**Product:** a wheeled electric chaff cutter for smallholders

**Who and why**
- Farmers with a few cattle or goats chop grass, straw and maize stalks daily. Hand chopping is slow and uneven.

**Goals**
- 300 kg of green fodder an hour.
- Draws the crop in by itself, from fine straw to stalks 25 mm thick.
- Two cut lengths, one of 10–20 mm and one of 20–30 mm, plus a setting without feed. Changed without tools, at standstill.
- Cutting edges resharpened, not replaced: at least 5 mm of regrinding.
- Opens for cleaning and stays open by itself. Opening it cuts off the motor.
- Belts and gears, if any, guarded on every side.

**Limits**
- In store: 1,200 mm long, 600 mm wide, 1,000 mm high.
- 90 kg at most; one person moves it about a yard.
- Crop laid in at 700–1,000 mm above the ground.
- The feed tray holds an 8 kg bundle.
- Dusty, damp sheds; motor and switches to IP54.

**Must fit**
- 220 V, 50 Hz, earthed 16 A socket.
- Our dealers' stock motor: 2.2 kW, 2,800 rpm, IEC 90L. Foot holes 125 mm apart along the shaft and 140 mm across; shaft height 90 mm; shaft 24 × 50 mm with an 8 mm key.

**Volume and cost**
- 2,000 a year.
- Works cost €260 including the motor, for a shop price under €550.

**The maker**
- A farm-machinery fabricator. The tooling budget covers small parts only, with no dies for large panels. Assembly is by hand with ordinary tools.

# The design

**What the work asks**

The motor gives 2,200 W / 293 rad/s = 7.5 Nm. I allow peaks of 20 Nm at the cutter and 30 Nm at the feed. But 20 Nm is just the motor's steady torque at the drum; the knives' blows exceed it and must be measured, then the drum and shafts checked. An output of 300 kg/h is 83 g/s. The cut lengths fix how far the crop moves between two cuts, so feed and cutter must be geared together.

**1. A knife drum, not a flywheel**

A flywheel's knives sweep beside its shaft. For a 218 mm throat and a 50 mm hub, the wheel is at least 486 mm across; 10 mm thick, it weighs about 15 kg before its casing. Its shaft also lies along the feed, so the rollers need a right-angle drive. A drum 170 mm across lies parallel to the rollers and drives them through spur gears and a chain.

**2. Four knives at 1,050 rpm**

A 75 mm pulley drives a 200 mm one: 2,800 × 75/200 = 1,050 rpm. The edges run at 9.3 m/s and sweep the chaff along a curved floor, 5 mm outside their circle, to the front mouth. Direct drive at 2,800 rpm would leave seven times the energy in the drum after switch-off.

Two knives would need twice the reduction to the rollers. For the short cut that is 8:1, a 192-tooth wheel 480 mm across on the same pinion. Four knives need 4:1.

The knives are O1 tool steel at 50 HRC, bevelled 30°. Each is set to a 0.7 mm gap from the fixed knife. Its slots allow 7 mm of outward movement for regrinding.

The fixed knife moves up to 5 mm towards the drum as it is ground: its screws pass through slots in the seat to locknuts, which are reached from below. The screws sit 17.5 mm behind the new edge, so 3.5 mm of steel is left between their heads and the worn edge; at 15 mm it would be only 1 mm.

**3. Two rollers, one of which lifts**

Each roller is a 57 mm tube with eight square slats, 69.9 mm over the slats. The upper roller hangs on two arms that swing 18° about a shaft 80 mm away. The gap grows from about 3 to 28 mm.

If the rollers were geared directly to each other, the lift would pull the gears 25 mm apart, and the teeth are only 5.6 mm deep. Here the idler gear turns on the arms' own pivot, so the mesh stays the same throughout the lift. Both arms are pinned to one shaft, so the roller lifts level. Two springs of about 1.9 N/mm press it down.

A chain drives the idler from the lower roller, and equal sprockets and gears keep both rollers at one speed. The driving sprocket sits on a 4 mm light spring pin: 8 kN in double shear × 12.5 mm = 100 Nm, where it breaks. It guards only the chain and the upper roller; if the lower roller or the drum jams, the belt has to slip.

**4. Cut length by a sliding double pinion**

Taking out two knives would give 27 mm instead of 13.7 mm, but needs spanners. Instead a lever slides two pinions along the knife shaft:

- 24 to 96 teeth: π × 69.9 / 4 / 4 = 13.7 mm
- 36 to 84 teeth: 23.5 mm
- middle notch: no feed

Both pairs add up to 120 teeth, so at module 2.5 they share a 150 mm centre distance. The entering tooth ends are pointed. The lever's slider is 49 mm long and the ball sits 76 mm off its guide, so it would jam only at a friction of 49 / (2 × 76) = 0.32. PTFE-lined bushes stay well below that.

**5. Motor underneath, on sloping rails**

The motor lies crosswise under the housing, which keeps the weight low and the machine short. The belt pulls 2,200 W / 11 m/s = 200 N net. Sliding the motor tensions it. On level rails, 46 mm of rearward slide would open the centres by only about 12 mm; rails falling 9.5° to the rear give 19 mm. Forward, the centres close by 20 mm to fit the belt.

**6. A welded sheet housing on splayed legs**

A cast housing needs large patterns, which the tooling budget excludes. Two 3 mm side plates, joined by cross plates, carry the drum and the feed rollers. The change gears go on the left, the belt and the drive between the rollers on the right. The legs splay 6°, for a footprint of about 500 × 370 mm between wheel centres.

**7. Access and safety**

The hood swings 113° forward, past its balance point, and rests on two stops. As it lifts, a tongue leaves a direct-opening switch, which drops out the motor's no-volt release. A handwheel turns the drum while the knives are set.

**Making, at 2,000 a year**

- **Plates, legs, guards, chute:** laser-cut, folded or rolled, MIG-welded and powder-coated. Mild steel throughout, with no special dies.
- **Change wheels, drum pulley, bearing holders, handwheel:** sand-cast iron, then machined. A steel blank for the 245 mm wheel would weigh about 11 kg, for a part of about 3 kg; the cost aim decides for iron. Castings need draft and stock on fitting faces.
- **Pinions and roller gears:** 42CrMo4, hobbed and hardened, with bores ground afterwards.
- **Shafts:** C45, turned and ground, with reliefs for the grinding wheel.
- **Knives:** laser-cut, hardened, then ground.
- **Wheels and hood knob:** moulded polypropylene, from small tools.
- **Bought:** motor, six sealed 6005 bearings, XPA 1232 belt, 08B chain, bushes, keys, safety switch and fasteners.

**Assembly**

1. Weld and coat the housing, stand frames, hood, guards and chute.
2. Fit the hood switch, fixed knife and chute.
3. Raise the lower roller in from below, push its shaft through, then fit bearings and holders.
4. Fit the upper roller, pivot shaft, arms, pins and springs.
5. Lower in the drum, fit its shaft, bearings and holders, and set each knife.
6. Fit the roller gears, sprockets, chain and shear pin, then the inner change wheel, the shifter with its pinions, the outer change wheel and the large pulley.
7. Bolt on legs, rails and wheels, then motor and belt.
8. Fit guards, lever, handwheel, hood, knob and deflector. Turn by hand before a trial run.

**Check against the brief**

The model printed below is still without the changes asked for here, and all of them hold up its release.

- **300 kg/h:** to be tested. At the short cut the feed runs at 0.96 m/s, so it needs 87 g of crop per metre.
- **Straw to 25 mm stalks:** met on opening, about 3 to 28 mm; grip to be tested.
- **Cut lengths:** met, 13.7 and 23.5 mm, with neutral between, by lever without tools; the handwheel lines up the teeth at standstill.
- **Regrinding:** met, 7 mm for the four moving knives and 5 mm for the fixed knife.
- **Opening and cut-off:** met, 113°. There is no brake, so the drum coasts for some seconds with the hood open. The knob's first turn must cut off the motor, and its thread must outlast the coasting, which has to be measured.
- **Guards on every side:** missed. They are open below: the change wheels stand 41 and 56 mm under the gear guard's edge, and below the belt guard both belt runs and the motor pulley are bare. Chaff falls out freely, but fingers can get in. Both guards must enclose their wheels and belt from below too, and from the inside where these hang under the housing, with chaff slots too narrow for a finger and room for the motor's slide.
- **Size:** 1,085 × 486 × 891 mm as drawn; about 1,095 mm long with the deflector straight out. To be checked with the outlet spout and the longer chute folded.
- **Mass:** 79 kg as drawn. To be checked with the closed guards, longer chute, spout, trip bar and swivelling wheels, which may add 11 kg at most.
- **Moved by one person:** to be tested. The wheels don't swivel, so one end must be lifted or skidded round. Two must swivel and lock, as nothing stops the machine rolling while crop is pushed in.
- **Feed height:** met as drawn, 801 mm.
- **8 kg bundle:** met as drawn. At the lip, 80 N × 563 mm = 45 Nm, or about 560 N on each of four M8 screws; about 700 N with the chute's own weight. In the ears: 700 / (8 × 1.52) = 58 MPa, against 140 MPa yield.
- **IP54:** met by the bought motor and switches; the plug must stay dry.
- **Socket and motor:** motor met, feet and shaft as drawn. The plug suits the socket, but whether its current is enough isn't shown: 16 A needs an efficiency × power factor above 2,200 / (220 × 16) = 0.63. The motor's running and starting currents must be checked.
- **Cost:** not costed; it must be worked out against the €260 before release. Cast change wheels, folded sheet and plain wheels on axle bolts serve it.

Other weak spots: the only stop button is on the motor, with no trip bar or reverse at the chute. The cover's mouth is less than 0.5 m from the rollers, so an arm can reach them. The cover's mouth must lie 850 mm from them, beyond an arm's reach, so the chute grows by over 0.3 m and must fold in store; its screws, its height and tipping must be worked out anew. A trip bar at the mouth must uncouple the rollers, stop them at once and let them be turned back, as the drum and the change wheels coast on. A hand can also reach the knives through the outlet, 81 mm high and 115 mm from the drum; a fixed spout must keep it out. The knives rely on their bolts alone, without jack screws. So does the fixed knife in its slots: if its nuts work loose, it can slide into the drum's knives. Both need a solid stop against sliding towards the gap, which can be reset after each regrinding.

design.py (build123d, millimetres) builds the pieces and their assembly, and ends with product, the parts list, where each made piece names the folder of its shop programs. Its other words: bodies: what moves as one, the first standing still; joins: how the copies of a body hold; joints: a tree, each at 0 in the pose drawn; after: joints that move first; stops: copies that meet at the end of a range; loops: pins that close a linkage; couples: gears, screws, belts and cables; rolls: how it runs on the floor; springs: their two ends; cables: drawn only; order: each copy with the way it comes from, and how far; show: about six seconds of the product at work; comes_out: pulls right out; along: threaded on before the wire is fixed; carries: the load of its use; yearly: how many are made in a year; spec: the ratings, loads, sizes and flows of such a product. Part 1 of 3:

FILE: design.py
"""Electric drum chaff cutter. The outlet faces -y, the gears are on the left, the belt on the right."""
from math import acos, asin, atan2, cos, degrees, hypot, pi, radians, sin, sqrt, tan

from build123d import *


def polar(length, angle, start=(0, 0)):
    return start[0] + length * cos(radians(angle)), start[1] + length * sin(radians(angle))


# Stock thicknesses
TAG, THIN, SHEET, PLATE, FORK_T, PAD, THICK, LUG_T, BLOCK, SLAB = 0.76, 1.52, 1.9, 3.04, 3.42, 4.76, 6.35, 7.94, 9.53, 15.88
M4_HOLE, M6_HOLE, M8_HOLE, M10_HOLE, M8_SINK = 4.5, 6.6, 9, 11, 2.24 * 8

# Housing. Pairs are (y, z) from the knife shaft.
AXIS_Z = 658
HALF = 115
INSIDE = HALF - PLATE
MOUTH, BACK, STEP = -200, 277, 100
SEAM, LIP, TABLE = 48, -43, -4
HOOD_R = 133
TOP = HOOD_R - SHEET
FLOOR_R, RAMP = 90, 16
KNUCKLE_D, KNUCKLE_BORE, KNUCKLE_L, HINGE_GAP = 12.7, 6.3, 28, 0.15
HINGE_Z = SEAM + KNUCKLE_D / 2 + HINGE_GAP
HINGE = (-sqrt((HOOD_R + KNUCKLE_D / 2 + HINGE_GAP) ** 2 - HINGE_Z**2), HINGE_Z)
HINGE_ANGLE, HOOD_STOP = degrees(atan2(HINGE[1], HINGE[0])), (KNUCKLE_D + 2 * HINGE_GAP, 22)
HOOD_OPEN = 270 - HINGE_ANGLE  # the hood's stops stand flat on the roof
CHEEK_IN = 1.5
KNOB_Y, KNOB_D, KNOB_H, KNOB_BOLT = 256, 38, 15, 20
RIB_X, RIB_SIZE, BRIDGE_FRONT = 90, (226, 15), (233, 100)
SWITCH_X, SWITCH_Z, SWITCH_SIZE, SWITCH_SCREWS, GLAND_X, GLAND_ELBOW = 72, 109, (70, 30, 28), (60, 82), 98, (26, 12)
TONGUE, TONGUE_SIZE, EARTH, CABLE_CLIP, CLIP_EYE = (47, 258), (10, 23, 2), (205, -95), (50, 40), (-14, 0, 4.5)
TAG_Y, TAG_SIZE, TAG_RIVETS = 170, (84, 56), (74, 46)
FLAP_PIN, FLAP_HALF, FLAP_RISE, FLAP_RANGE = (-188, 35), HALF + 1.6, 10.5, (-22.7, 111.2)

# Knife drum
DRUM_R, KNIFE_GAP, KNIVES, ROTOR_HALF = 85, 0.7, 4, 109
KNIFE_TURNS = [360 * k / KNIVES - 22 for k in range(KNIVES)]  # the set screws lie between two knives
KNIFE_BED, KNIFE_W, KNIFE_BEVEL, KNIFE_HOLES, KNIFE_PITCH = 62, 55, 30, 36, 60
KNIFE_SLIDE = 8  # each knife is set to the gap on its own, and moved out as it is ground
KNIFE_REACH = sqrt(DRUM_R**2 - KNIFE_BED**2)
SHEAR_Z, SHEAR_W, SHEAR_BEVEL, SHEAR_SEAT, SHEAR_SLIDE, SHEAR_PITCH, SEAT_BAR = 8, 32, 60, 15, 5, 75, 22.225
SHEAR_HOLES = SHEAR_SEAT + SHEAR_SLIDE / 2  # the screws move forward in the seat's slots as the fixed knife is ground
LEAD_IN, LEAD_ANGLE = 3, 30  # the fixed knife's back leads the stalks up onto it
SHEAR_Y = sqrt((DRUM_R + KNIFE_GAP) ** 2 - SHEAR_Z**2)
HUB_D, HUB_L, HUB_SCREW, HUB_MOUTH, DRUM_DISC_X = 50.5, 40, 33, 1, 81
HUB_X = ROTOR_HALF - HUB_L

# Shafts and bearings (6005)
BODY, JOURNAL, NOSE, MOTOR_SHAFT, PLAY, GRIP, PRESS = 28, 25, 20, 24, 0.04, 0.01, 0.06
WIDE_PLAY = 0.08  # in bushes, and where a pressed-on ring closes the bore by 0.03
HUB_PLAY = 0.2  # through a rotor's two welded hubs
BEARING_D, BEARING_W, SHAFT_HOLE, FLOAT = 47, 12, 38, 0.4
BEARING_SEAT = BEARING_D + 0.01  # H7: the outer rings slide, and each shaft has end float
HOLDER_EARS, HOLDER_TURN, HOLDER_FLANGE, HOLDER_H, SPIGOT_D, SPIGOT_L = 45, 50, 7, 15.5, 54, 2.5

# Feed rollers and their drive
MODULE, FACE, BACKLASH = 2.5, 13, 0.2
SHORT, LONG, ROLLER_TEETH = (24, 96), (36, 84), 32
CHAIN_PITCH, CHAIN_ROLLER, SPROCKET_TEETH, SPROCKET_W, SPROCKET_L = 12.7, 8.5, 15, 7.2, 24  # ISO 606 08B-1
SPROCKET_R = CHAIN_PITCH / 2 / sin(radians(180 / SPROCKET_TEETH))
CHAIN_RUN, CHAIN_SLACK = 9.5, 0.3
CHAIN_SPAN, ARM = CHAIN_RUN * CHAIN_PITCH - CHAIN_SLACK, MODULE * ROLLER_TEETH
LOWER_ANGLE, CHAIN_ANGLE, ARM_ANGLE, LIFT = -7, 53, 197, 18
LOWER = polar(MODULE * sum(SHORT) / 2, LOWER_ANGLE)
PIVOT = polar(CHAIN_SPAN, CHAIN_ANGLE, LOWER)
UPPER = polar(ARM, ARM_ANGLE, PIVOT)
ROLLER_TUBE, ROLLER_WALL, ROLLER_L, SLATS = 57.15, 3.175, 190, 8
ARM_X, ARM_BOSS, ARM_NOSE, ARM_HOOK, ARM_HOLE, ARM_PIN = HALF + 1, 30, 122, 131, 42, 6
ARM_HALF, NOSE_HALF, STOP = 20, 10, (26, 10)
BOSS_D, BOSS_L, BOSS_NECK, PIVOT_BUSH = 44, 12, 34, (28, 15)
PIN_D, PIN_DEPTH, PIN_NECK = 8, 12, 5
PIN_REACH = ARM_HOOK - ARM_NOSE + PIN_DEPTH
ANCHOR, ANCHOR_SIZE, ANCHOR_EYE, HOOK = (90, -99), (16, 20), 6, polar(ARM_HOOK, ARM_ANGLE, PIVOT)
SPRING_X, SPRING_D, SPRING_WIRE = ARM_X + SLAB / 2, 14, 2
HOOK_OVER, HOOK_IN = (PIN_NECK + SPRING_WIRE) / 2 + 0.2, (ANCHOR_EYE - SPRING_WIRE) / 2 - 0.3
SPRING_L = hypot(HOOK[0] - ANCHOR[0], HOOK[1] - ANCHOR[1]) + HOOK_OVER - HOOK_IN
GEAR_X, GEAR_END, SMALL_BOSS, IDLER_HUB, BUSH_D, BUSH_L = 134, 153, 20, 32, 24, 16  # the roller gear ends short of the chain's rivets
IDLER_L = FACE + SPROCKET_L
GEAR_HUB, GEAR_L = GEAR_X - ARM_X - BEARING_W, GEAR_END - ARM_X - BEARING_W
ARM_END, PIVOT_END = ARM_X + SLAB + FLOAT, GEAR_X + IDLER_L + FLOAT
SHEAR_PIN, SHEAR_PIN_Z = 4, 7  # it drives the chain, and breaks at about 100 Nm when the feed chokes
ARM_PIN_WALL, SHEAR_PIN_WALL = 1.2, 0.5  # spring pins, ISO 8752 and ISO 13337

# Shift
NOTCH, NOTCH_W, SLOT_Y, SLOT_W, GATE_Z = 34, 10.5, -35, 13, 69
PINION_X, PINION_SEAT, PINION_GAP = -239, 38, 2.5
COLLAR_D, GROOVE_D, RISER, GROOVE, COLLAR_RIM = 58, 46, 1.5, 4, 2.5
COLLAR_END = FACE + RISER + GROOVE + COLLAR_RIM
CLUSTER_L = FACE + PINION_GAP + COLLAR_END
LONG_X, SHORT_X = PINION_X + COLLAR_END - FACE + RISER, PINION_X + CLUSTER_L + 2 * NOTCH  # the wheels' flat sides
LEVER_X, LEVER_D, LEVER_LEAN, LEVER_HUB, LEVER_FOOT, LEVER_L, LEVER_THREAD = -209.5, 9.525, 43, 12.7, 23, 39, 11
RAIL, RAIL_D, TOMMY_D, TOMMY_Z = (-50, 41), 12.7, 3.5, 34
FORK_X = PINION_X + COLLAR_RIM + (GROOVE - FORK_T) / 2
SLEEVE_D, SLEEVE_BORE, SLEEVE_L, SLEEVE_THREAD, SLEEVE_BUSH = 22, 15.08, 49, 20, 9.53
BRAKE_D, BRAKE_WIRE, BRAKE_L = 28.2, 2.5, LEVER_X - LEVER_HUB / 2 - FORK_X - FORK_T
SLOT_EDGE = SLOT_Y - SLOT_W / 2 - RAIL[0], GATE_Z - THIN - RAIL[1]
LEVER_TIP = LEVER_LEAN - degrees(atan2(*SLOT_EDGE) + asin(LEVER_D / 2 / hypot(*SLOT_EDGE)))
NOTCH_PLAY = (NOTCH_W - LEVER_D) / 2

# Guards
GEAR_GUARD = [(395, -85), (395, 122), (104, 122), (44, GATE_Z), (-87, GATE_Z), (-87, -85), (30, -85)]  # closed under the pinions
BELT_GUARD = [(BACK, -110), (BACK, 130), (-28, 130), (-110, 44), (-110, -110)]
GUARD_IN, GEAR_OUT, BELT_OUT, GUARD_LIP = HALF + 1.5, -242, 190, 8
LUG, LUG_HOLE, TOP_STUD, FRONT_STUD = (40, 24), (28, 12), 260, -44
DISC_X, DISC_D, DISC_L = -241, 100, 21

# Chute: its y runs up the floor, its z is square to the floor
CHUTE = Pos(0, 302, AXIS_Z + 4) * Rot(15, 0, 0)
CHUTE_L, CHUTE_FLARE, CHUTE_HALF, HEM = 538, 7.5, INSIDE - 0.2, 12
COVER_L, COVER_LOW, COVER_HIGH, CHUTE_SIDE = 329, 86, 144, 72
CHUTE_BOLTS = [(259, 20), (259, 60)]

# Stand
LEG_W, LEG_L, LEG_TAB, LEG_BOLT, SPLAY = 46, 509, 46, (26, 24), 6
AXLE_DROP, AXLE_IN = 496, 20
FRONT_RAKE, REAR_RAKE, FRONT_Y, REAR_Y = 12, 5, -109, 284
WHEEL_D, WHEEL_W, WHEEL_HUB, WHEEL_EDGE, WHEEL_X = 84, 28, 26, 1.5, 21.7
CROSS_Z, CROSS_HALF, CROSS_W, CROSS_BOLT, RAIL_W = 225, 136, 42, 25, 36
BED_SLOPE = 9.5  # the rails fall to the rear, so that the belt tightens as the motor slides back

# Motor (IEC 90L) and belt (SPA section)
FEET, MOTOR_Y, MOTOR_H, FOOT_T, MOTOR_NOSE = (125, 140), 238, 90, 12, 118.5
MOTOR_SLIDE = 75, 46  # forward the centres close by 20, backward they open by 19
BELT_X, SMALL_PITCH_D, LARGE_PITCH_D = 148, 75, 200
VEE_W, VEE_OVER, VEE_UNDER, VEE_PITCH, VEE_EDGE = 11, 3.3, 11, 15, 10

# Keys as (shaft, length, middle along x)
KEY_FIT = 0.03  # the seats are P9
HUB_KEY, LONG_KEY, PULLEY_KEY = (BODY, 32, -HUB_X - HUB_L / 2), (JOURNAL, 100, -185), (JOURNAL, 32, 154)
DISC_KEY, GEAR_KEY, MOTOR_KEY = (NOSE, 16, -251.5), (JOURNAL, 22, 140), (MOTOR_SHAFT, 40, 143.5)
KNIFE_KEYS, LOWER_KEYS, UPPER_KEYS = [HUB_KEY, LONG_KEY, PULLEY_KEY, DISC_KEY], [HUB_KEY, LONG_KEY], [HUB_KEY, GEAR_KEY]
# Shaft ends as (diameter, distance from the middle at which it ends)
SEAT = [(BODY - HUB_PLAY, HALF), (JOURNAL + GRIP, HALF + BEARING_W + 2)]
UPPER_SEAT = [(BODY - HUB_PLAY, ARM_X), (JOURNAL + GRIP, ARM_X + BEARING_W)]
KNIFE_ENDS = [*SEAT, (JOURNAL - WIDE_PLAY, -DISC_X), (NOSE - PLAY, DISC_L - DISC_X - 1)], [*SEAT, (JOURNAL - PLAY, 172)]
LOWER_ENDS = [*SEAT, (JOURNAL - PLAY, 237)], [*SEAT, (JOURNAL - PLAY, GEAR_X + IDLER_L)]
UPPER_ENDS = [*UPPER_SEAT, (JOURNAL - PLAY, ARM_X + SLAB)], [*UPPER_SEAT, (JOURNAL - PLAY, GEAR_END - 0.5)]
PIVOT_ENDS = [(JOURNAL - WIDE_PLAY, ARM_X + SLAB)], [(JOURNAL - WIDE_PLAY, ARM_END - 0.2), (NOSE - WIDE_PLAY, PIVOT_END)]
END_THREAD, END_DRILL = 18, 24
ARM_PINS, LOWER_PINS = [(ARM_PIN, side * SPRING_X) for side in (-1, 1)], [(SHEAR_PIN, GEAR_X + FACE + SHEAR_PIN_Z)]  # cross holes as (diameter, x)

HEAD = Pos(0, 0, AXIS_Z)
UP = (Align.CENTER, Align.CENTER, Align.MIN)
DOWN = (Align.CENTER, Align.CENTER, Align.MAX)


# ---------------------------------------------------------------- places
def on_x(x, centre=(0, 0), turn=0, way=1):
    """Lays a piece's z along +x (way 1) or -x, through centre."""
    return HEAD * Pos(x, *centre) * Location(Plane.YZ) * Rot(0, 0, turn) * Rot(0 if way > 0 else 180, 0, 0)


def leg_plane(y, rake, way):
    """The outer face of a pair of legs, with its origin under the housing and its z pointing inward."""
    tilt, camber = radians(rake), sin(radians(SPLAY)) * cos(radians(rake))
    tread = (WHEEL_D / 2 - WHEEL_EDGE) * sqrt(1 - camber**2) + (WHEEL_W / 2 - WHEEL_EDGE) * camber + WHEEL_EDGE
    z = (AXLE_DROP * cos(radians(SPLAY)) - WHEEL_X * sin(radians(SPLAY))) * cos(tilt) + AXLE_IN * sin(tilt) + tread
    return Plane((0, y, z), x_dir=(-way, 0, 0), z_dir=(0, way * cos(tilt), -sin(tilt)))


def in_head(plane, *point):
    """(y, z) from the knife shaft, of a point given on a plane."""
    p = plane.from_local_coords(point)
    return p.Y, p.Z - AXIS_Z


FRONT, REAR = leg_plane(FRONT_Y, FRONT_RAKE, 1), leg_plane(REAR_Y, REAR_RAKE, -1)
WALL_FOOT, WALL_TOP = 3, 62
BED = Pos(0, FRONT_Y - (FRONT.origin.Z - CROSS_Z) * tan(radians(FRONT_RAKE)) + PLATE / cos(radians(FRONT_RAKE)), CROSS_Z) * Rot(-BED_SLOPE, 0, 0)
BED_L = (REAR.to_local_coords(BED.position).Z - PLATE) / cos(radians(REAR_RAKE + BED_SLOPE))
RAIL_HOLES = BED_L - 2 * CROSS_BOLT
MOTOR = in_head(Plane(BED), 0, MOTOR_Y, MOTOR_H - PLATE)
TAB_BOLTS = [in_head(plane, 0, LEG_BOLT[1], LEG_BOLT[0]) for plane in (FRONT, REAR)]
WALL_BOLTS = [(side * (INSIDE - LEG_BOLT[0] - 2), LEG_BOLT[1]) for side in (-1, 1)]
CLIP_AT = REAR.location * Pos(*CABLE_CLIP, -PLATE) * Rot(180, 0, 0)
HOLDER_BOLTS = [polar(side * HOLDER_EARS, HOLDER_TURN, centre) for centre in ((0, 0), LOWER) for side in (-1, 1)]


# ---------------------------------------------------------------- features
def outline(*corners):
    """A polygon; a third number rounds that corner."""
    face = Face(Wire.make_polygon([c[:2] for c in corners]))
    for c in corners:
        if len(c) > 2:
            face = face.fillet_2d(c[2], [face.vertices().sort_by_distance(c[:2])[0]])
    return face


def strip(points, t):
    """The section of folded sheet: t to the left of the points, inside radius t at every bend."""
    p = [Vector(*c) for c in points]
    left = [(b - a).normalized().rotate(Axis.Z, 90) for a, b in zip(p, p[1:])]
    near, far = [points[0]], [tuple(p[0] + left[0] * t)[:2]]
    for c, a, b in zip(p[1:], left, left[1:]):
        radii = (2 * t, t) if a.cross(b).Z > 0 else (t, 2 * t)
        near.append((c.X, c.Y, radii[0]))
        far.append((*tuple(c + (a + b) * t / (1 + a.dot(b)))[:2], radii[1]))
    return outline(*near, points[-1], tuple(p[-1] + left[-1] * t)[:2], *far[::-1])


def fold(edge, length, angle, t, radius=None):
    """A bend along the x of plane edge (up if the angle is positive), and the plane of the flange beyond it."""
    r = radius or t
    axis = Axis(edge.from_local_coords((0, 0, t + r if angle > 0 else -r)), edge.x_dir * (1 if angle > 0 else -1))
    section = Face(Wire.make_polygon([edge.from_local_coords(c) for c in ((0, 0, 0), (length, 0, 0), (length, 0, t), (0, 0, t))]))
    spin = Axis((0, 0, 0), axis.direction)
    origin = axis.position + (edge.origin - axis.position).rotate(spin, abs(angle))
    return Solid.revolve(section, abs(angle), axis), Plane(origin, edge.x_dir, edge.z_dir.rotate(spin, abs(angle)))


def gear_outline(teeth, phase=0):
    """An involute spur gear, 20 degrees; a tooth stands phase degrees from +x."""
    pitch, tip = MODULE * teeth / 2, tip_r(teeth)
    base, root = pitch * cos(radians(20)), pitch - 1.25 * MODULE
    involute = lambda r: degrees(tan(acos(base / r)) - acos(base / r))
    half = lambda r: 90 / teeth - degrees(BACKLASH / 2 / pitch) + involute(pitch) - involute(max(r, base))
    start, step = max(base, root), 360 / teeth
    arcs = [[(r, side * half(r)) for r in (start, (start + tip) / 2, tip)] for side in (-1, 1)]
    arcs += [[(tip, -half(tip)), (tip, 0), (tip, half(tip))], [(root, half(root)), (root, step / 2), (root, step - half(root))]]
    tooth = [Edge.make_three_point_arc(*[polar(*point) for point in arc]) for arc in arcs]
    if base > root:
        tooth += [Edge.make_line(polar(root, side * half(base)), polar(base, side * half(base))) for side in (-1, 1)]
    return Face(Wire([edge.rotate(Axis.Z, phase + k * step) for k in range(teeth) for edge in tooth]))


def tip_r(teeth):
    return MODULE * (teeth / 2 + 1)


def tooth_point(teeth):
    """The V along each gap that points the teeth's ends: the radius at which it ends, and its depth."""
    r = MODULE * (teeth / 2 - 1)
    return r, round(0.48 * 2 * pi * r / teeth, 1)


def tooth_points(teeth, face, phase=0):
    """What is cut from the face by which a sliding gear enters its mate."""
    r, depth = tooth_point(teeth)
    with BuildPart() as p:
        with BuildSketch():
            with Locations((r + 2 * MODULE, 0)):
                SlotCenterToCenter(4 * MODULE, 2 * depth)
        extrude(amount=0.2 - depth, taper=45)
    return [face * Rot(0, 0, phase + (k + 0.5) * 360 / teeth) * p.part for k in range(teeth)]


def key_size(shaft):
    """DIN 6885: width, height, and the seat's floor from the axis."""
    return (6, 6, shaft / 2 - 3.5) if shaft <= 22 else (8, 7, shaft / 2 - 4)


def keyway(shaft, hardened=False):
    """A hub's keyway on +x: width, and its floor from the axis."""
    width, height, floor = key_size(shaft)
    return width + (0.1 if hardened else 0.05), floor + height + 0.3


def cut_keyed_bore(shaft, length, screw=None, hardened=False):
    """Bore and keyway, and an M8 set screw's hole on +y at height screw."""
    width, reach = keyway(shaft, hardened)
    Cylinder(shaft / 2, length, align=UP, mode=Mode.SUBTRACT)
    Box(reach, width, length, align=(Align.MIN, Align.CENTER, Align.MIN), mode=Mode.SUBTRACT)
    if screw:
        with Locations((0, 0, screw)):
            Cylinder(4, 28, rotation=(-90, 0, 0), align=UP, mode=Mode.SUBTRACT)


def cut_cross_hole(d, z):
    """A pin's hole, right through along y."""
    with Locations((0, 0, z)):
        Cylinder(d / 2, 60, rotation=(90, 0, 0), mode=Mode.SUBTRACT)


def vee(pitch_d, z, over=VEE_OVER, under=VEE_UNDER):
    """An SPA groove or belt (ISO 4183), as (r, z)."""
    slope = tan(radians(19 if pitch_d > 118 else 17))
    return [(pitch_d / 2 + h, z + side * (VEE_W / 2 + h * slope)) for h, side in ((over, -1), (-under, -1), (-under, 1), (over, 1))]


def section(*steps):
    """(diameter, z) as (r, z)."""
    return [(d / 2, z) for d, z in steps]


def make_turned(points):
    with BuildPart() as p:
        with BuildSketch(Plane.XZ):
            add(outline(*points))
        revolve(axis=Axis.Z)
    return p.part


def make_tube(outer, bore, length):
    with BuildPart() as p:
        Cylinder(outer / 2, length, align=UP)
        Hole(bore / 2)
    return p.part


# ---------------------------------------------------------------- housing
def make_side_plate(*holes):
    """holes: (diameter, places) that only this side has."""
    with BuildPart() as p:
        with BuildSketch():
            add(outline((MOUTH, SEAM), (MOUTH, LIP, 2), (*in_head(FRONT, 0, WALL_TOP, -PLATE), 3), in_head(FRONT, 0, WALL_FOOT, -PLATE),
                        in_head(REAR, 0, WALL_FOOT, -PLATE), (BACK, TABLE), (BACK, TOP), (STEP, TOP, 3), (STEP, SEAM)))
            with Locations((0, 0), LOWER):  # these centre the bearing holders
                Circle((SPIGOT_D + 0.15) / 2, mode=Mode.SUBTRACT)
            with BuildLine(mode=Mode.PRIVATE) as swing:  # the upper roller's slot
                CenterArc(PIVOT, ARM, ARM_ANGLE - LIFT, LIFT)
            SlotArc(swing.line.edge(), SHAFT_HOLE - 2, mode=Mode.SUBTRACT)
            for d, places in ((8, HOLDER_BOLTS), (BOSS_NECK + 0.2, [PIVOT]), (M8_HOLE, [*TAB_BOLTS, *CHUTE_BOLTS]), (M6_HOLE, [FLAP_PIN]), *holes):
                with Locations(*places):
                    Circle(d / 2, mode=Mode.SUBTRACT)
        extrude(amount=PLATE)
    return p.part


def make_left_plate():
    return make_side_plate((20, [RAIL]))  # the shift rail is welded to its foot through this notch


def make_right_plate():
    return make_side_plate((M6_HOLE, [EARTH]))


def make_floor():
    """Wraps the drum from under the fixed knife, and ramps up to the outlet."""
    start, leave = degrees(asin((SHEAR_Z - THICK - SEAT_BAR - 0.5) / FLOOR_R)), -90 - RAMP
    ramp = (polar(FLOOR_R, leave)[0] - MOUTH) / cos(radians(RAMP)) - 1
    with BuildPart() as p:
        with BuildSketch(Plane.YZ):
            with BuildLine():
                for r in (FLOOR_R, FLOOR_R + SHEET):
                    CenterArc((0, 0), r, start, leave - start)
                    PolarLine(polar(r, leave), ramp, 180 - RAMP)
                PolarLine(polar(FLOOR_R, start), SHEET, start)
                PolarLine(polar(ramp, 180 - RAMP, polar(FLOOR_R, leave)), SHEET, leave)
            make_face()
        extrude(amount=INSIDE, both=True)
    return p.part


def make_roof():
    with BuildPart() as p:
        Box(2 * INSIDE, HINGE[0] + 10 - MOUTH, PLATE, align=(Align.CENTER, Align.MIN, Align.MIN))
    return p.part

def make_front_wall():
    with BuildPart() as p:
        with BuildSketch():
            add(outline((-INSIDE, WALL_FOOT), (INSIDE, WALL_FOOT), (INSIDE, WALL_TOP), (-INSIDE, WALL_TOP)))
            with Locations(*WALL_BOLTS):
                Circle(M8_HOLE / 2, mode=Mode.SUBTRACT)
        extrude(amount=PLATE)
    return p.part


def make_rear_wall():
    """Its top is folded forward as the feed table."""
    foot = in_head(REAR, 0, WALL_FOOT, -PLATE)
    corner = (foot[0] - (TABLE - foot[1]) * tan(radians(REAR_RAKE)), TABLE)
    with BuildPart() as p:
        with BuildSketch(Plane.YZ):
            add(strip([foot, corner, (LOWER[0] + 36, TABLE)], PLATE))
        extrude(amount=INSIDE, both=True)
        with Locations(*[HEAD.inverse() * REAR.location * Pos(bolt) for bolt in WALL_BOLTS]):
            Hole(M8_HOLE / 2, 2 * PLATE)
        with Locations(HEAD.inverse() * CLIP_AT):
            Hole(M6_HOLE / 2, 2 * PLATE)
    return p.part

def make_bridge():
    """Closes the inlet above the chute, takes the knob, and shields the hood switch from the drum."""
    with BuildPart() as p:
        with BuildSketch(Plane.YZ):
            add(strip([(BACK, 89), (BACK, TOP), (BRIDGE_FRONT[0], TOP), BRIDGE_FRONT], PLATE))
        extrude(amount=INSIDE, both=True)
        with BuildSketch(Plane.XY.offset(TOP)):
            with Locations((0, KNOB_Y)):
                Circle(M8_HOLE / 2)
            with Locations((TONGUE[0] + 5.5, TONGUE[1] - 2)):
                RectangleRounded(17, 17, 1)
        extrude(amount=-PLATE, mode=Mode.SUBTRACT)
        with BuildSketch(Plane.XZ.offset(-BACK)):
            with Locations(*[(x, SWITCH_Z) for x in SWITCH_SCREWS]):
                Circle(M4_HOLE / 2)
            with Locations((GLAND_X, SWITCH_Z)):
                Circle(12.3 / 2)
        extrude(amount=PLATE, mode=Mode.SUBTRACT)
    return p.part


def make_shear_seat():
    with BuildPart() as p:
        Box(2 * INSIDE, SEAT_BAR, SEAT_BAR, align=DOWN)
        with BuildSketch():
            with GridLocations(SHEAR_PITCH, 0, 3, 1):
                SlotCenterToCenter(SHEAR_SLIDE, M8_HOLE, rotation=90)
        extrude(amount=-SEAT_BAR, mode=Mode.SUBTRACT)
    return p.part


def make_lug():
    with BuildPart() as p:
        Box(*LUG, LUG_T, align=(Align.MIN, Align.MIN, Align.MAX))
        with Locations(LUG_HOLE):
            Hole(4)
    return p.part


def make_rail_foot():
    """Spreads the shift rail's load over the side plate."""
    with BuildPart() as p:
        with BuildSketch():
            add(outline((-80, 5, 3), (-42, 5, 3), (-28, 30, 3), (-28, 54, 3), (-70, 54, 3), (-80, 44, 3)))
            with Locations(RAIL):
                Circle(RAIL_D / 2 + 0.1, mode=Mode.SUBTRACT)
        extrude(amount=PAD)
    return p.part


def make_arm_stop():
    with BuildPart() as p:
        with BuildSketch():
            RectangleRounded(*STOP, 1)
        extrude(amount=BLOCK)
    return p.part


def make_anchor():
    with BuildPart() as p:
        with BuildSketch():
            length, half = ANCHOR_SIZE[0], ANCHOR_SIZE[1] / 2
            add(outline((0, -half), (length, -half, 3), (length, half, 3), (0, half)))
            with Locations((SPRING_X - HALF, 0)):
                Circle(ANCHOR_EYE / 2, mode=Mode.SUBTRACT)
        extrude(amount=PLATE)
    return p.part


BOSS_END = BOSS_L + ARM_X - FLOAT - INSIDE


def make_pivot_boss():
    """Both are welded in on one mandrel."""
    bore = PIVOT_BUSH[0]
    return make_turned(section((bore, 0), (BOSS_D, 0), (BOSS_D, BOSS_L), (BOSS_NECK, BOSS_L), (BOSS_NECK, BOSS_END), (bore, BOSS_END)))


def make_knuckle():
    return make_tube(KNUCKLE_D, KNUCKLE_BORE, KNUCKLE_L)


# ---------------------------------------------------------------- hood, deflector, guards, chute
HOOD_END = degrees(asin((SEAM + 1.5) / TOP))


def make_hood():
    with BuildPart() as p:
        with BuildSketch(Plane.XY.offset(TOP)):
            add(outline((-HALF, 0), (HALF, 0), (HALF, BACK, 2), (-HALF, BACK, 2)))
            with Locations((0, KNOB_Y)):
                Circle(M10_HOLE / 2, mode=Mode.SUBTRACT)
            with Locations((0, TAG_Y)), GridLocations(*TAG_RIVETS, 2, 2):
                Circle(1.6, mode=Mode.SUBTRACT)
        extrude(amount=SHEET)
        add(fold(Plane((HALF, 0, TOP), x_dir=(-1, 0, 0), z_dir=(0, 0, 1)), 2 * HALF, HOOD_END - 90, SHEET, TOP)[0])
    return p.part


def make_cheek():
    foot = polar(TOP, 180 - HOOD_END)
    with BuildPart() as p:
        with BuildSketch():
            with BuildLine():
                Polyline(foot, (STEP - 1.5, foot[1]), (STEP - 1.5, TOP), (0, TOP))
                CenterArc((0, 0), TOP, 90, 90 - HOOD_END)
            make_face()
        extrude(amount=SHEET)
    return p.part


def make_hood_rib():
    length, depth = RIB_SIZE
    with BuildPart() as p:
        with BuildSketch():
            add(outline((0, 0), (0, -5, 2), (60, -depth, 20), (length - 60, -depth, 20), (length, -5, 2), (length, 0)))
        extrude(amount=PLATE)
    return p.part


def make_hood_stop():
    """Lies on the hood's knuckle, and meets the roof when the hood is open."""
    with BuildPart() as p:
        Box(*HOOD_STOP, PAD, align=UP)
    return p.part


def make_rating_plate():
    with BuildPart() as p:
        with BuildSketch():
            RectangleRounded(*TAG_SIZE, 2)
            with GridLocations(*TAG_RIVETS, 2, 2):
                Circle(1.6, mode=Mode.SUBTRACT)
        extrude(amount=TAG)
    return p.part


KNOB_RIM, KNOB_SEAT = 4, 7


def make_knob():
    """Five lobes, moulded over the head of an M8 bolt and cored from below."""
    with BuildPart() as p:
        with BuildSketch(Plane.XY.offset(KNOB_RIM)) as grip:
            RegularPolygon(KNOB_D / 2 + 1, 5)
            fillet(grip.vertices(), 5)
        extrude(amount=KNOB_H - KNOB_RIM, taper=2)
        fillet(p.edges().group_by(Axis.Z)[-1], 2)
        with BuildSketch(Plane.XY.offset(KNOB_RIM)) as hollow:
            RegularPolygon(KNOB_D / 2 - 2.5, 5)
            fillet(hollow.vertices(), 2.5)
        extrude(amount=KNOB_H - KNOB_RIM - 2.7, taper=2, mode=Mode.SUBTRACT)
        add(make_turned([(0, 0), (8, 0), (8.1, 4.5, 0.6), (9.2, 4.5), (9.4, KNOB_H - 2), (0, KNOB_H - 2)]))
        fillet(p.edges().filter_by_position(Axis.Z, KNOB_H - 2.8, KNOB_H - 2.6), 0.8)
        add(make_hex_bolt(8, KNOB_BOLT).moved(Pos(0, 0, KNOB_SEAT)), mode=Mode.SUBTRACT)
    return p.part


def make_deflector():
    """About its pivot, with the top level."""
    top, rear, front = 26, 16, -78
    with BuildPart() as p:
        with BuildSketch(Plane.XZ.offset(-rear)):
            add(strip([(-FLAP_HALF, -14), (-FLAP_HALF, top), (FLAP_HALF, top), (FLAP_HALF, -14)], THIN))
        extrude(amount=rear - front)
        with BuildSketch(Plane.YZ):
            add(outline((rear, top + 5), (front, top + 5), (front, top - 7), (-19, -9, 10), (8, -12, 10), (rear, 0, 10)))
        extrude(amount=HALF + 10, both=True, mode=Mode.INTERSECT)
        Cylinder(M6_HOLE / 2, 3 * HALF, rotation=(0, 90, 0), mode=Mode.SUBTRACT)
    return p.part


def make_gear_guard_face():
    """Its open lower edge is folded in, so that it can't be pushed onto the wheel."""
    (back, low), *corners, (front, _) = GEAR_GUARD
    edge, length = low + 2 * THIN, back - front - 6
    with BuildPart() as p:
        with BuildSketch():
            add(outline((back, edge), *[(*c, 2 * THIN) for c in corners], (front, low), (front, edge)))
            Circle(COLLAR_D / 2 + 2, mode=Mode.SUBTRACT)  # behind the handwheel
        extrude(amount=THIN)
        bend, lip = fold(Plane((back - 4, edge, 0), x_dir=(-1, 0, 0), z_dir=(0, 0, 1)), length, 90, THIN)
        add(bend)
        with BuildSketch(lip):
            Rectangle(length, GUARD_LIP - 2 * THIN, align=Align.MIN)
        extrude(amount=THIN)
    return p.part


def make_belt_guard_face():
    with BuildPart() as p:
        with BuildSketch():
            add(outline(BELT_GUARD[0], *[(*c, 2 * THIN) for c in BELT_GUARD[1:-1]], BELT_GUARD[-1]))
        extrude(amount=THIN)
    return p.part


def studs(corners, side):
    """The two fixings of a guard, on its outer face."""
    return [Pos(side * (HALF + LUG_HOLE[1]), TOP_STUD, corners[1][1]), Pos(side * (HALF + LUG_HOLE[0]), min(corners)[0], FRONT_STUD) * Rot(90, 0, 0)]


def make_gear_guard():
    notch_end = RAIL[0] + (GATE_Z - RAIL[1]) * tan(radians(LEVER_LEAN)) + LEVER_D / 2 / cos(radians(LEVER_LEAN))
    with BuildPart() as p:
        with BuildSketch(Plane.YZ.offset(GEAR_OUT + THIN)):
            add(strip(GEAR_GUARD, THIN))
        extrude(amount=-GEAR_OUT - THIN - GUARD_IN)
        with BuildSketch():  # room for the chute
            add(outline((-GUARD_IN, 322), (-153, 358), (-166, 388), (-166, 400), (-GUARD_IN, 400)))
        extrude(amount=HOOD_R, both=True, mode=Mode.SUBTRACT)
        with BuildSketch(Plane.XY.offset(GATE_Z)):  # gate: long, neutral, short
            with Locations((LEVER_X + NOTCH, SLOT_Y)):
                Rectangle(2 * NOTCH + NOTCH_W, SLOT_W)
                with GridLocations(NOTCH, 0, 3, 1):
                    Rectangle(NOTCH_W, notch_end - SLOT_Y, align=(Align.CENTER, Align.MIN))
        extrude(amount=-THIN, mode=Mode.SUBTRACT)
        with Locations(*studs(GEAR_GUARD, -1)):
            Hole(M8_HOLE / 2, THIN)
    return p.part


def make_belt_guard():
    with BuildPart() as p:
        with BuildSketch(Plane.YZ.offset(GUARD_IN)):
            add(strip(BELT_GUARD, THIN))
        extrude(amount=BELT_OUT - THIN - GUARD_IN)
        with Locations(*studs(BELT_GUARD, 1)):
            Hole(M8_HOLE / 2, THIN)
    return p.part


def chute_half(y):
    return CHUTE_HALF + y * tan(radians(CHUTE_FLARE))


def make_trough():
    run = 1 / cos(radians(CHUTE_FLARE))
    foot, tip = [(chute_half(y) - 2 * THIN * run, y) for y in (2, CHUTE_L)]
    wall = (tip[1] - foot[1]) * run
    with BuildPart() as p:
        with BuildSketch():
            add(outline((0, -28), (foot[0] - 1, -28), foot, tip, (0, CHUTE_L)))
        extrude(amount=THIN)
        bend, side = fold(Plane((*tip, 0), x_dir=Vector(foot) - Vector(tip), z_dir=(0, 0, 1)), wall, 90, THIN)
        add(bend)
        low, rim, high = (h - 2 * THIN for h in (COVER_LOW, CHUTE_SIDE, COVER_HIGH))
        with BuildSketch(side):
            add(outline((0, 0), (wall, 0), (wall, low), (wall - COVER_L * run, high), (wall - 356, rim, 2), (84, rim, 3), (0, 4)))
        extrude(amount=THIN)
        bend, ear = fold(Plane(side.from_local_coords((wall, low - 4)), x_dir=(0, 0, -1), z_dir=side.z_dir), low - 10, -CHUTE_FLARE, THIN)
        add(bend)
        with BuildSketch(ear):
            add(outline((0, 0), (low - 10, 0), (low - 10, 59, 5), (0, 35, 5)))
        extrude(amount=THIN)
        with Locations(*[CHUTE.inverse() * on_x(INSIDE, bolt) for bolt in CHUTE_BOLTS]):
            Hole(M8_HOLE / 2, 5)
        mirror(about=Plane.YZ)
        hem = tip[0] - 5
        bend, lip = fold(Plane((-hem, CHUTE_L, 0), x_dir=(1, 0, 0), z_dir=(0, 0, 1)), 2 * hem, 180, THIN, THIN / 2)
        add(bend)
        with BuildSketch(lip):
            Rectangle(2 * hem, HEM, align=Align.MIN)
        extrude(amount=THIN)
    return p.part


COVER_RISE = degrees(atan2(COVER_HIGH - COVER_LOW, COVER_L))


def make_cover():
    length, near, far = COVER_L / cos(radians(COVER_RISE)), chute_half(2), chute_half(COVER_L + 2)
    with BuildPart() as p:
        with BuildSketch():
            add(outline((-near, 0), (near, 0), (far, length), (-far, length)))
        extrude(amount=THIN)
        hem = far - 2
        bend, lip = fold(Plane((-hem, length, 0), x_dir=(1, 0, 0), z_dir=(0, 0, 1)), 2 * hem, 180, THIN, THIN / 2)
        add(bend)
        with BuildSketch(lip):
            Rectangle(2 * hem, HEM, align=Align.MIN)
        extrude(amount=THIN)
    return p.part


# ---------------------------------------------------------------- stand
def make_leg():
    """The leg on the right of its frame seen from inside; the origin is on its corner, where the tab begins."""
    edge, relief = -2 * PLATE, 4
    with BuildPart() as p:
        with BuildSketch():
            add(outline((edge, -LEG_L), (edge, LEG_TAB, 3), (-LEG_W, LEG_TAB, 3), (-LEG_W, -LEG_L, 3)))
            with Locations(Rot(0, 0, -SPLAY) * Pos(WALL_BOLTS[1][0] - INSIDE, LEG_BOLT[1])):
                Circle(M8_HOLE / 2, mode=Mode.SUBTRACT)
        extrude(amount=PLATE)
        bend, side = fold(Plane((edge, -relief, 0), x_dir=(0, -1, 0), z_dir=(0, 0, 1)), LEG_L - relief, 90, PLATE)
        add(bend)
        width = LEG_W + edge
        with BuildSketch(side):
            add(outline((-relief, 0), (LEG_L - relief, 0), (LEG_L - relief, width, 3), (-relief, width)))
            with Locations((AXLE_DROP - relief, AXLE_IN + edge)):
                Circle(M10_HOLE / 2, mode=Mode.SUBTRACT)
        extrude(amount=PLATE)
        bend, tab = fold(Plane(side.from_local_coords((-relief, 0)), x_dir=side.y_dir, z_dir=side.z_dir), width, -SPLAY, PLATE)
        add(bend)
        with BuildSketch(tab):  # lies flat inside the side plate
            add(outline((0, 0), (width, 0), (width, LEG_TAB, 3), (0, LEG_TAB, 3)))
            with Locations((LEG_BOLT[0] + edge, LEG_BOLT[1] - PLATE * sin(radians(SPLAY)))):
                Circle(M8_HOLE / 2, mode=Mode.SUBTRACT)
        extrude(amount=PLATE)
    return p.part


def make_mirrored_leg():
    with BuildPart() as p:
        add(make_leg().mirror(Plane.YZ))
    return p.part


def make_cross_member(rake):
    with BuildPart() as p:
        with BuildSketch(Plane.YZ):
            add(strip([(CROSS_W, 0), (0, 0), polar(38, -90 - rake)], PLATE))
        extrude(amount=CROSS_HALF, both=True)
        with BuildSketch():
            with Locations((0, CROSS_BOLT)), GridLocations(FEET[0] - 24, 0, 2, 1):
                SlotOverall(50, M8_HOLE)
        extrude(amount=-PLATE, mode=Mode.SUBTRACT)
    return p.part


def make_front_member():
    return make_cross_member(FRONT_RAKE - BED_SLOPE)


def make_rear_member():
    return make_cross_member(REAR_RAKE + BED_SLOPE)


def make_motor_rail():
    with BuildPart() as p:
        with BuildSketch(Plane.XZ):
            add(strip([(22, -30), (22, 0), (22 - RAIL_W, 0)], PLATE))
        extrude(amount=RAIL_HOLES / 2 + 14, both=True)
        with BuildSketch():
            with GridLocations(0, RAIL_HOLES, 1, 2):
                Circle(M8_HOLE / 2)
            with Locations((0, MOTOR_Y - BED_L / 2 + (MOTOR_SLIDE[1] - MOTOR_SLIDE[0]) / 2)), GridLocations(0, FEET[1], 1, 2):
                SlotCenterToCenter(sum(MOTOR_SLIDE), M8_HOLE, rotation=90)
        extrude(amount=-PLATE, mode=Mode.SUBTRACT)
    return p.part


def make_wheel():
    r, w, hub = WHEEL_D / 2, WHEEL_W / 2, WHEEL_HUB / 2
    with BuildPart() as p:
        with BuildSketch(Plane.XZ):
            add(outline((5.2, 0), (r - 2, 0), (r - 2, 2, 1), (r, 3.5), (r, w, WHEEL_EDGE), (r - 3.8, w), (r - 4.2, 1.5, 1.5), (8.1, 1.5, 1), (7.8, hub), (5.35, hub)))
        revolve(axis=Axis.Z)
        with BuildSketch(*[Plane.YZ.rotated((0, 0, turn)).offset(7) for turn in range(0, 360, 60)]):  # ribs
            add(outline((-1.1, 0), (1.1, 0), (0.85, hub - 1.5), (-0.85, hub - 1.5)))
        extrude(amount=r - 10)
        fillet([edge for edge in p.edges(Select.NEW) if 1 < edge.center().Z < hub - 1.6], 0.6)
        mirror(about=Plane.XY)
    return p.part


# ---------------------------------------------------------------- drum and rollers
def shaft_end(steps):
    """(r, distance) from the body's shoulder to the chamfered end, with a relief for the grinding wheel."""
    points = [(steps[0][0] / 2, steps[0][1])]
    for (before, start), (d, end) in zip(steps, steps[1:]):
        points += [(d / 2 - 0.3, start), (d / 2 - 0.3, start + 2), (d / 2, start + 2)] if before - d > 1 else [(d / 2, start)]
        points.append((d / 2, end))
    r, end = points.pop()
    return [*points, (r, end - 1), (r - 1, end)]


def make_shaft(ends, keys=(), tapped=0, pins=()):
    left, right = [(r, -z) for r, z in shaft_end(ends[0])], shaft_end(ends[1])
    with BuildPart() as p:
        add(make_turned([(0, left[-1][1]), *left[::-1], *right, (0, right[-1][1])]))
        for shaft, length, middle in keys:
            width, height, floor = key_size(shaft)
            with BuildSketch(Plane.YZ.offset(floor)):
                with Locations((0, middle)):
                    SlotOverall(length, width - KEY_FIT, rotation=90)
            extrude(amount=height, mode=Mode.SUBTRACT)
        if tapped:
            with Locations(Pos(0, 0, right[-1][1]) if tapped > 0 else Pos(0, 0, left[-1][1]) * Rot(180, 0, 0)):
                CounterBoreHole(3.4, 4, END_THREAD, END_DRILL)
        for pin in pins:
            cut_cross_hole(*pin)
    return p.part


def make_knife_shaft():
    return make_shaft(KNIFE_ENDS, KNIFE_KEYS, -1)


def make_lower_shaft():
    return make_shaft(LOWER_ENDS, LOWER_KEYS, pins=LOWER_PINS)


def make_upper_shaft():
    return make_shaft(UPPER_ENDS, UPPER_KEYS, 1)


def make_hub():
    """A rotor's two hubs are welded in on one mandrel; only the left one takes a key."""
    mouth = BODY + 2 * HUB_MOUTH
    with BuildPart() as p:
        add(make_turned(section((mouth, 0), (HUB_D, 0), (HUB_D, HUB_L), (mouth, HUB_L), (BODY, HUB_L - HUB_MOUTH), (BODY, HUB_MOUTH))))
        cut_keyed_bore(BODY, HUB_L, HUB_SCREW)
    return p.part


def make_drum_disc():
    with BuildPart() as p:
        with BuildSketch():
            Circle(70)
            RegularPolygon(KNIFE_BED - THICK, KNIVES, major_radius=False, rotation=45, mode=Mode.INTERSECT)
            Circle(HUB_D / 2 + 0.15, mode=Mode.SUBTRACT)
        extrude(amount=THICK)
    return p.part


def make_knife_seat():
    with BuildPart() as p:
        Box(2 * ROTOR_HALF, 38, THICK, align=DOWN)
        with GridLocations(KNIFE_PITCH, 0, 3, 1):
            Hole(M8_HOLE / 2)
    return p.part


def make_blade(half, width, bevel):
    with BuildPart() as p:
        with BuildSketch(Plane.YZ):
            add(outline((0, 0), (width, 0), (width, THICK), (THICK / tan(radians(bevel)), THICK)))
        extrude(amount=half, both=True)
    return p.part


def make_knife():
    with BuildPart() as p:
        add(make_blade(ROTOR_HALF, KNIFE_W, KNIFE_BEVEL))
        with BuildSketch():
            with Locations((0, KNIFE_HOLES - 1 + KNIFE_SLIDE / 2)), GridLocations(KNIFE_PITCH, 0, 3, 1):
                SlotCenterToCenter(KNIFE_SLIDE, M8_HOLE, rotation=90)
        extrude(amount=THICK, mode=Mode.SUBTRACT)
    return p.part


def make_fixed_blade():
    return make_blade(INSIDE - 1, SHEAR_W, SHEAR_BEVEL)


def make_fixed_knife():
    """The crop slides over its face at z = 0."""
    with BuildPart() as p:
        add(make_fixed_blade())
        with BuildSketch(Plane.YZ):
            add(outline((SHEAR_W - LEAD_IN / tan(radians(LEAD_ANGLE)), 0), (SHEAR_W, 0), (SHEAR_W, LEAD_IN)))
        extrude(amount=INSIDE, both=True, mode=Mode.SUBTRACT)
        with Locations(Pos(0, SHEAR_HOLES) * Rot(180, 0, 0)), GridLocations(SHEAR_PITCH, 0, 3, 1):
            CounterSinkHole(M8_HOLE / 2, M8_SINK / 2, counter_sink_angle=90)
    return p.part


def make_roller_tube():
    return make_tube(ROLLER_TUBE, ROLLER_TUBE - 2 * ROLLER_WALL, ROLLER_L)

def make_slat():
    with BuildPart() as p:
        Box(THICK, THICK, 2 * ROTOR_HALF)
    return p.part


def make_holder_casting(stock=0):
    draft = stock * tan(radians(2))
    with BuildPart() as p:
        with BuildSketch(Plane.XY.offset(-stock)):
            with BuildLine():
                turn = degrees(acos((33 - 11) / HOLDER_EARS))
                ear = CenterArc((HOLDER_EARS, 0), 11 + draft, -turn, 2 * turn)
                flank = Line(ear @ 1, polar(33 + draft, turn))
                CenterArc((0, 0), 33 + draft, turn, 180 - 2 * turn)
                mirror([ear, flank], about=Plane.YZ)
                mirror([e for e in edges() if e.center().Y > 1], about=Plane.XZ)
            make_face()
        extrude(amount=HOLDER_FLANGE + stock, taper=2)
        add(make_turned([(0, 1), (32, 1), (32, HOLDER_FLANGE), (29, HOLDER_FLANGE, 2.5), (28.7, HOLDER_H, 2), (0, HOLDER_H)]))
    return p.part


def make_holder():
    with BuildPart() as p:
        add(make_holder_casting())
        Cylinder(SPIGOT_D / 2, SPIGOT_L, align=DOWN)
        with Locations(Pos(0, 0, -SPIGOT_L) * Rot(180, 0, 0)):
            CounterBoreHole(SHAFT_HOLE / 2, BEARING_SEAT / 2, SPIGOT_L + BEARING_W + FLOAT)
        with GridLocations(2 * HOLDER_EARS, 0, 2, 1):
            Hole(M8_HOLE / 2)
    return p.part

def make_arm_blank():
    with BuildPart() as p:
        with BuildSketch():
            add(outline((-21, -ARM_HALF, 17), (ARM, -ARM_HALF), (ARM_NOSE, -NOSE_HALF, 3), (ARM_NOSE, NOSE_HALF, 3), (ARM, ARM_HALF), (-21, ARM_HALF, 17)))
            with Locations((ARM, 0)):
                Circle(ARM_BOSS)
        extrude(amount=SLAB)
    return p.part


def make_arm():
    with BuildPart() as p:
        add(make_arm_blank())
        Hole(JOURNAL / 2)
        cut_cross_hole(ARM_PIN, SLAB / 2)
        with Locations(Pos(ARM, 0) * Rot(180, 0, 0)):
            CounterBoreHole(ARM_HOLE / 2, BEARING_SEAT / 2, BEARING_W + FLOAT)
        with Locations(Pos(ARM_NOSE, 0, SLAB / 2) * Rot(0, 90, 0)):
            Hole(PIN_D / 2, PIN_DEPTH)
            with Locations((0, 0, -PIN_DEPTH)):
                Cone(0, PIN_D / 2, 2.4, align=DOWN, mode=Mode.SUBTRACT)
    return p.part


SPRING_PIN = section((0, 0), (PIN_D - 1, 0), (PIN_D + 0.04, 1), (PIN_D + 0.04, PIN_REACH - 2.5), (PIN_NECK, PIN_REACH - 2.5), (PIN_NECK, PIN_REACH + 2.5),
                     (PIN_D + 0.04, PIN_REACH + 2.5), (PIN_D + 0.04, PIN_REACH + 4.5), (0, PIN_REACH + 4.5))


def make_pivot_shaft():
    """Both arms are pinned to it, so that the upper roller lifts level; the idler runs on its right end."""
    return make_shaft(PIVOT_ENDS, tapped=1, pins=ARM_PINS)


def make_spring_pin():
    return make_turned(SPRING_PIN)


# ---------------------------------------------------------------- gears, pulleys, shift
WEB, WHEEL_BOSS, GEAR_BOSS_L, PULLEY_BOSS_L = 7, 23, 30, 34
GEAR_SCREW, PULLEY_SCREW, SMALL_PULLEY_L, SMALL_PULLEY_SCREW = 22, 27, 48, 41.5


def make_spoked(outer, inner, width, boss, holes, stock=0):
    """A cast wheel: rim, web, and a boss on one side; stock is left on what is turned."""
    low, high = (width - WEB) / 2, (width + WEB) / 2
    s, r, hub = stock, outer + stock, WHEEL_BOSS
    draft = 0.6 if stock else 0
    with BuildPart() as p:
        add(make_turned([(0, -s), (hub, -s), (hub + 0.6, low, 2.5), (inner - 0.6, low, 2.5), (inner, -s), (r, -s), (r + draft, width / 2), (r, width + s),
                         (inner, width + s), (inner - 0.6, high, 2.5), (hub + 0.8, high, 2.5), (hub, boss + s), (0, boss + s)]))
        if holes:
            hole = (inner - hub) / 2 - 9
            with Locations((0, 0, width / 2)), PolarLocations((inner + hub) / 2, holes):
                Cone(hole, hole + 0.3, WEB / 2, align=UP, mode=Mode.SUBTRACT)
                Cone(hole + 0.3, hole, WEB / 2, align=DOWN, mode=Mode.SUBTRACT)
    return p.part


def gear_casting(teeth):
    """The change wheels run past the guard's edge, so their webs have no holes."""
    return tip_r(teeth), tip_r(teeth) - 14, FACE, GEAR_BOSS_L, 0


PULLEY_CASTING = LARGE_PITCH_D / 2 + VEE_OVER, LARGE_PITCH_D / 2 - 16, 2 * VEE_EDGE, PULLEY_BOSS_L, 5


def make_change_wheel(teeth):
    with BuildPart() as p:
        add(make_spoked(*gear_casting(teeth)))
        cut_keyed_bore(JOURNAL, GEAR_BOSS_L, GEAR_SCREW)
        extrude(gear_outline(teeth, 180 / teeth), amount=GEAR_BOSS_L, dir=(0, 0, 1), mode=Mode.INTERSECT)
        add(tooth_points(teeth, Pos(0, 0, FACE), 180 / teeth), mode=Mode.SUBTRACT)
    return p.part


def make_short_wheel():
    return make_change_wheel(SHORT[1])


def make_long_wheel():
    return make_change_wheel(LONG[1])


def make_drum_pulley():
    with BuildPart() as p:
        add(make_spoked(*PULLEY_CASTING))
        add(make_turned(vee(LARGE_PITCH_D, VEE_EDGE)), mode=Mode.SUBTRACT)
        cut_keyed_bore(JOURNAL, PULLEY_BOSS_L, PULLEY_SCREW)
    return p.part


def make_motor_pulley():
    with BuildPart() as p:
        Cylinder(SMALL_PITCH_D / 2 + VEE_OVER, 2 * VEE_EDGE + VEE_PITCH, align=UP)
        Cylinder(WHEEL_BOSS, SMALL_PULLEY_L, align=UP)
        for z in (VEE_EDGE, VEE_EDGE + VEE_PITCH):  # the inner groove is spare
            add(make_turned(vee(SMALL_PITCH_D, z)), mode=Mode.SUBTRACT)
        cut_keyed_bore(MOTOR_SHAFT, SMALL_PULLEY_L, SMALL_PULLEY_SCREW)
    return p.part


DISC_HUB, DISC_FACES = 19, (10, 19)


def make_handwheel_casting(stock=0):
    (back, face), r = DISC_FACES, DISC_D / 2
    return make_turned([(0, -stock), (DISC_HUB - 0.5, -stock), (DISC_HUB, back, 3), (r - 0.2, back, 2), (r, (back + face) / 2), (r - 0.2, face, 2),
                        (DISC_HUB + 0.2, face, 1.5), (DISC_HUB, DISC_L + stock), (0, DISC_L + stock)])


def make_handwheel():
    with BuildPart() as p:
        add(make_handwheel_casting())
        cut_keyed_bore(NOSE, DISC_L)
    return p.part


def make_end_washer():
    return make_tube(30, 8.4, PLATE)


def make_sliding_pinion():
    with BuildPart() as p:
        extrude(gear_outline(SHORT[0]), amount=FACE, dir=(0, 0, 1))
        add(tooth_points(SHORT[0], Rot(180, 0, 0)), mode=Mode.SUBTRACT)
        Cylinder(GROOVE_D / 2, FACE + PINION_GAP, align=UP)
        Cylinder((PINION_SEAT + PRESS) / 2, CLUSTER_L, align=UP)
        cut_keyed_bore(JOURNAL, CLUSTER_L, hardened=True)
    return p.part


def make_large_pinion():
    """The fork runs in the plain groove of its collar, clear of the teeth."""
    with BuildPart() as p:
        extrude(gear_outline(LONG[0]), amount=FACE, dir=(0, 0, 1))
        add(tooth_points(LONG[0], Pos(0, 0, FACE)), mode=Mode.SUBTRACT)
        Cylinder(COLLAR_D / 2, COLLAR_END, align=UP)
        add(make_tube(COLLAR_D, GROOVE_D, GROOVE).moved(Pos(0, 0, FACE + RISER)), mode=Mode.SUBTRACT)
        Hole(PINION_SEAT / 2)
    return p.part


def make_idler_gear():
    with BuildPart() as p:
        extrude(gear_outline(ROLLER_TEETH), amount=FACE, dir=(0, 0, 1))
        Cylinder((IDLER_HUB + PRESS) / 2, IDLER_L, align=UP)
        Hole(BUSH_D / 2)
    return p.part


GEAR_NOSE = section((31, 0), (31, 1), (2 * SMALL_BOSS, 1), (2 * SMALL_BOSS, GEAR_HUB))  # it bears on the bearing's inner ring only


def make_roller_gear():
    with BuildPart() as p:
        add(make_turned([(0, 0), *GEAR_NOSE[:-1], (SMALL_BOSS, GEAR_L), (0, GEAR_L)]))
        extrude(gear_outline(ROLLER_TEETH).moved(Pos(0, 0, GEAR_HUB)), amount=FACE, dir=(0, 0, 1))
        cut_keyed_bore(JOURNAL, GEAR_L, hardened=True)
    return p.part


SPROCKET_TIP, ROLLER_SEAT, SPROCKET_FLANK = SPROCKET_R + 3, CHAIN_ROLLER / 2 + 0.1, 32


def make_sprocket_blank():
    seat = polar(ROLLER_SEAT, 90 + SPROCKET_FLANK, (SPROCKET_R, 0))
    mouth = polar(7, SPROCKET_FLANK, seat)
    with BuildPart() as p:
        Cylinder(SMALL_BOSS, SPROCKET_L, align=UP)
        with BuildSketch(Plane.XY.offset(SPROCKET_L - SPROCKET_W)):
            Circle(SPROCKET_TIP)
            with PolarLocations(0, SPROCKET_TEETH):
                Polygon(seat, (seat[0], -seat[1]), (mouth[0], -mouth[1]), mouth, align=None, mode=Mode.SUBTRACT)
            with PolarLocations(SPROCKET_R, SPROCKET_TEETH):
                Circle(ROLLER_SEAT, mode=Mode.SUBTRACT)
        extrude(amount=SPROCKET_W)
    return p.part


def make_sprocket():
    with BuildPart() as p:
        add(make_sprocket_blank())
        Hole(JOURNAL / 2)
        cut_cross_hole(SHEAR_PIN, SHEAR_PIN_Z)
    return p.part


def make_idler_sprocket():
    with BuildPart() as p:
        add(make_sprocket_blank())
        Hole(IDLER_HUB / 2)
    return p.part


def make_shift_rail():
    with BuildPart() as p:
        Cylinder(RAIL_D / 2, -PINION_X - INSIDE, align=UP)
    return p.part


SLEEVE_SHOULDER, SLEEVE_RELIEF = LEVER_X + LEVER_HUB / 2 - PINION_X, (17.8, 3)


def make_slider():
    """The fork is welded on it; the friction spring presses the lever against the nut on its shoulder."""
    d, (neck, width) = SLEEVE_D - WIDE_PLAY, SLEEVE_RELIEF
    return make_turned(section((SLEEVE_BORE, 0), (d, 0), (d, SLEEVE_SHOULDER), (neck, SLEEVE_SHOULDER), (neck, SLEEVE_SHOULDER + width), (SLEEVE_THREAD, SLEEVE_SHOULDER + width),
                               (SLEEVE_THREAD, SLEEVE_L - 1), (SLEEVE_THREAD - 2, SLEEVE_L), (SLEEVE_BORE, SLEEVE_L)))
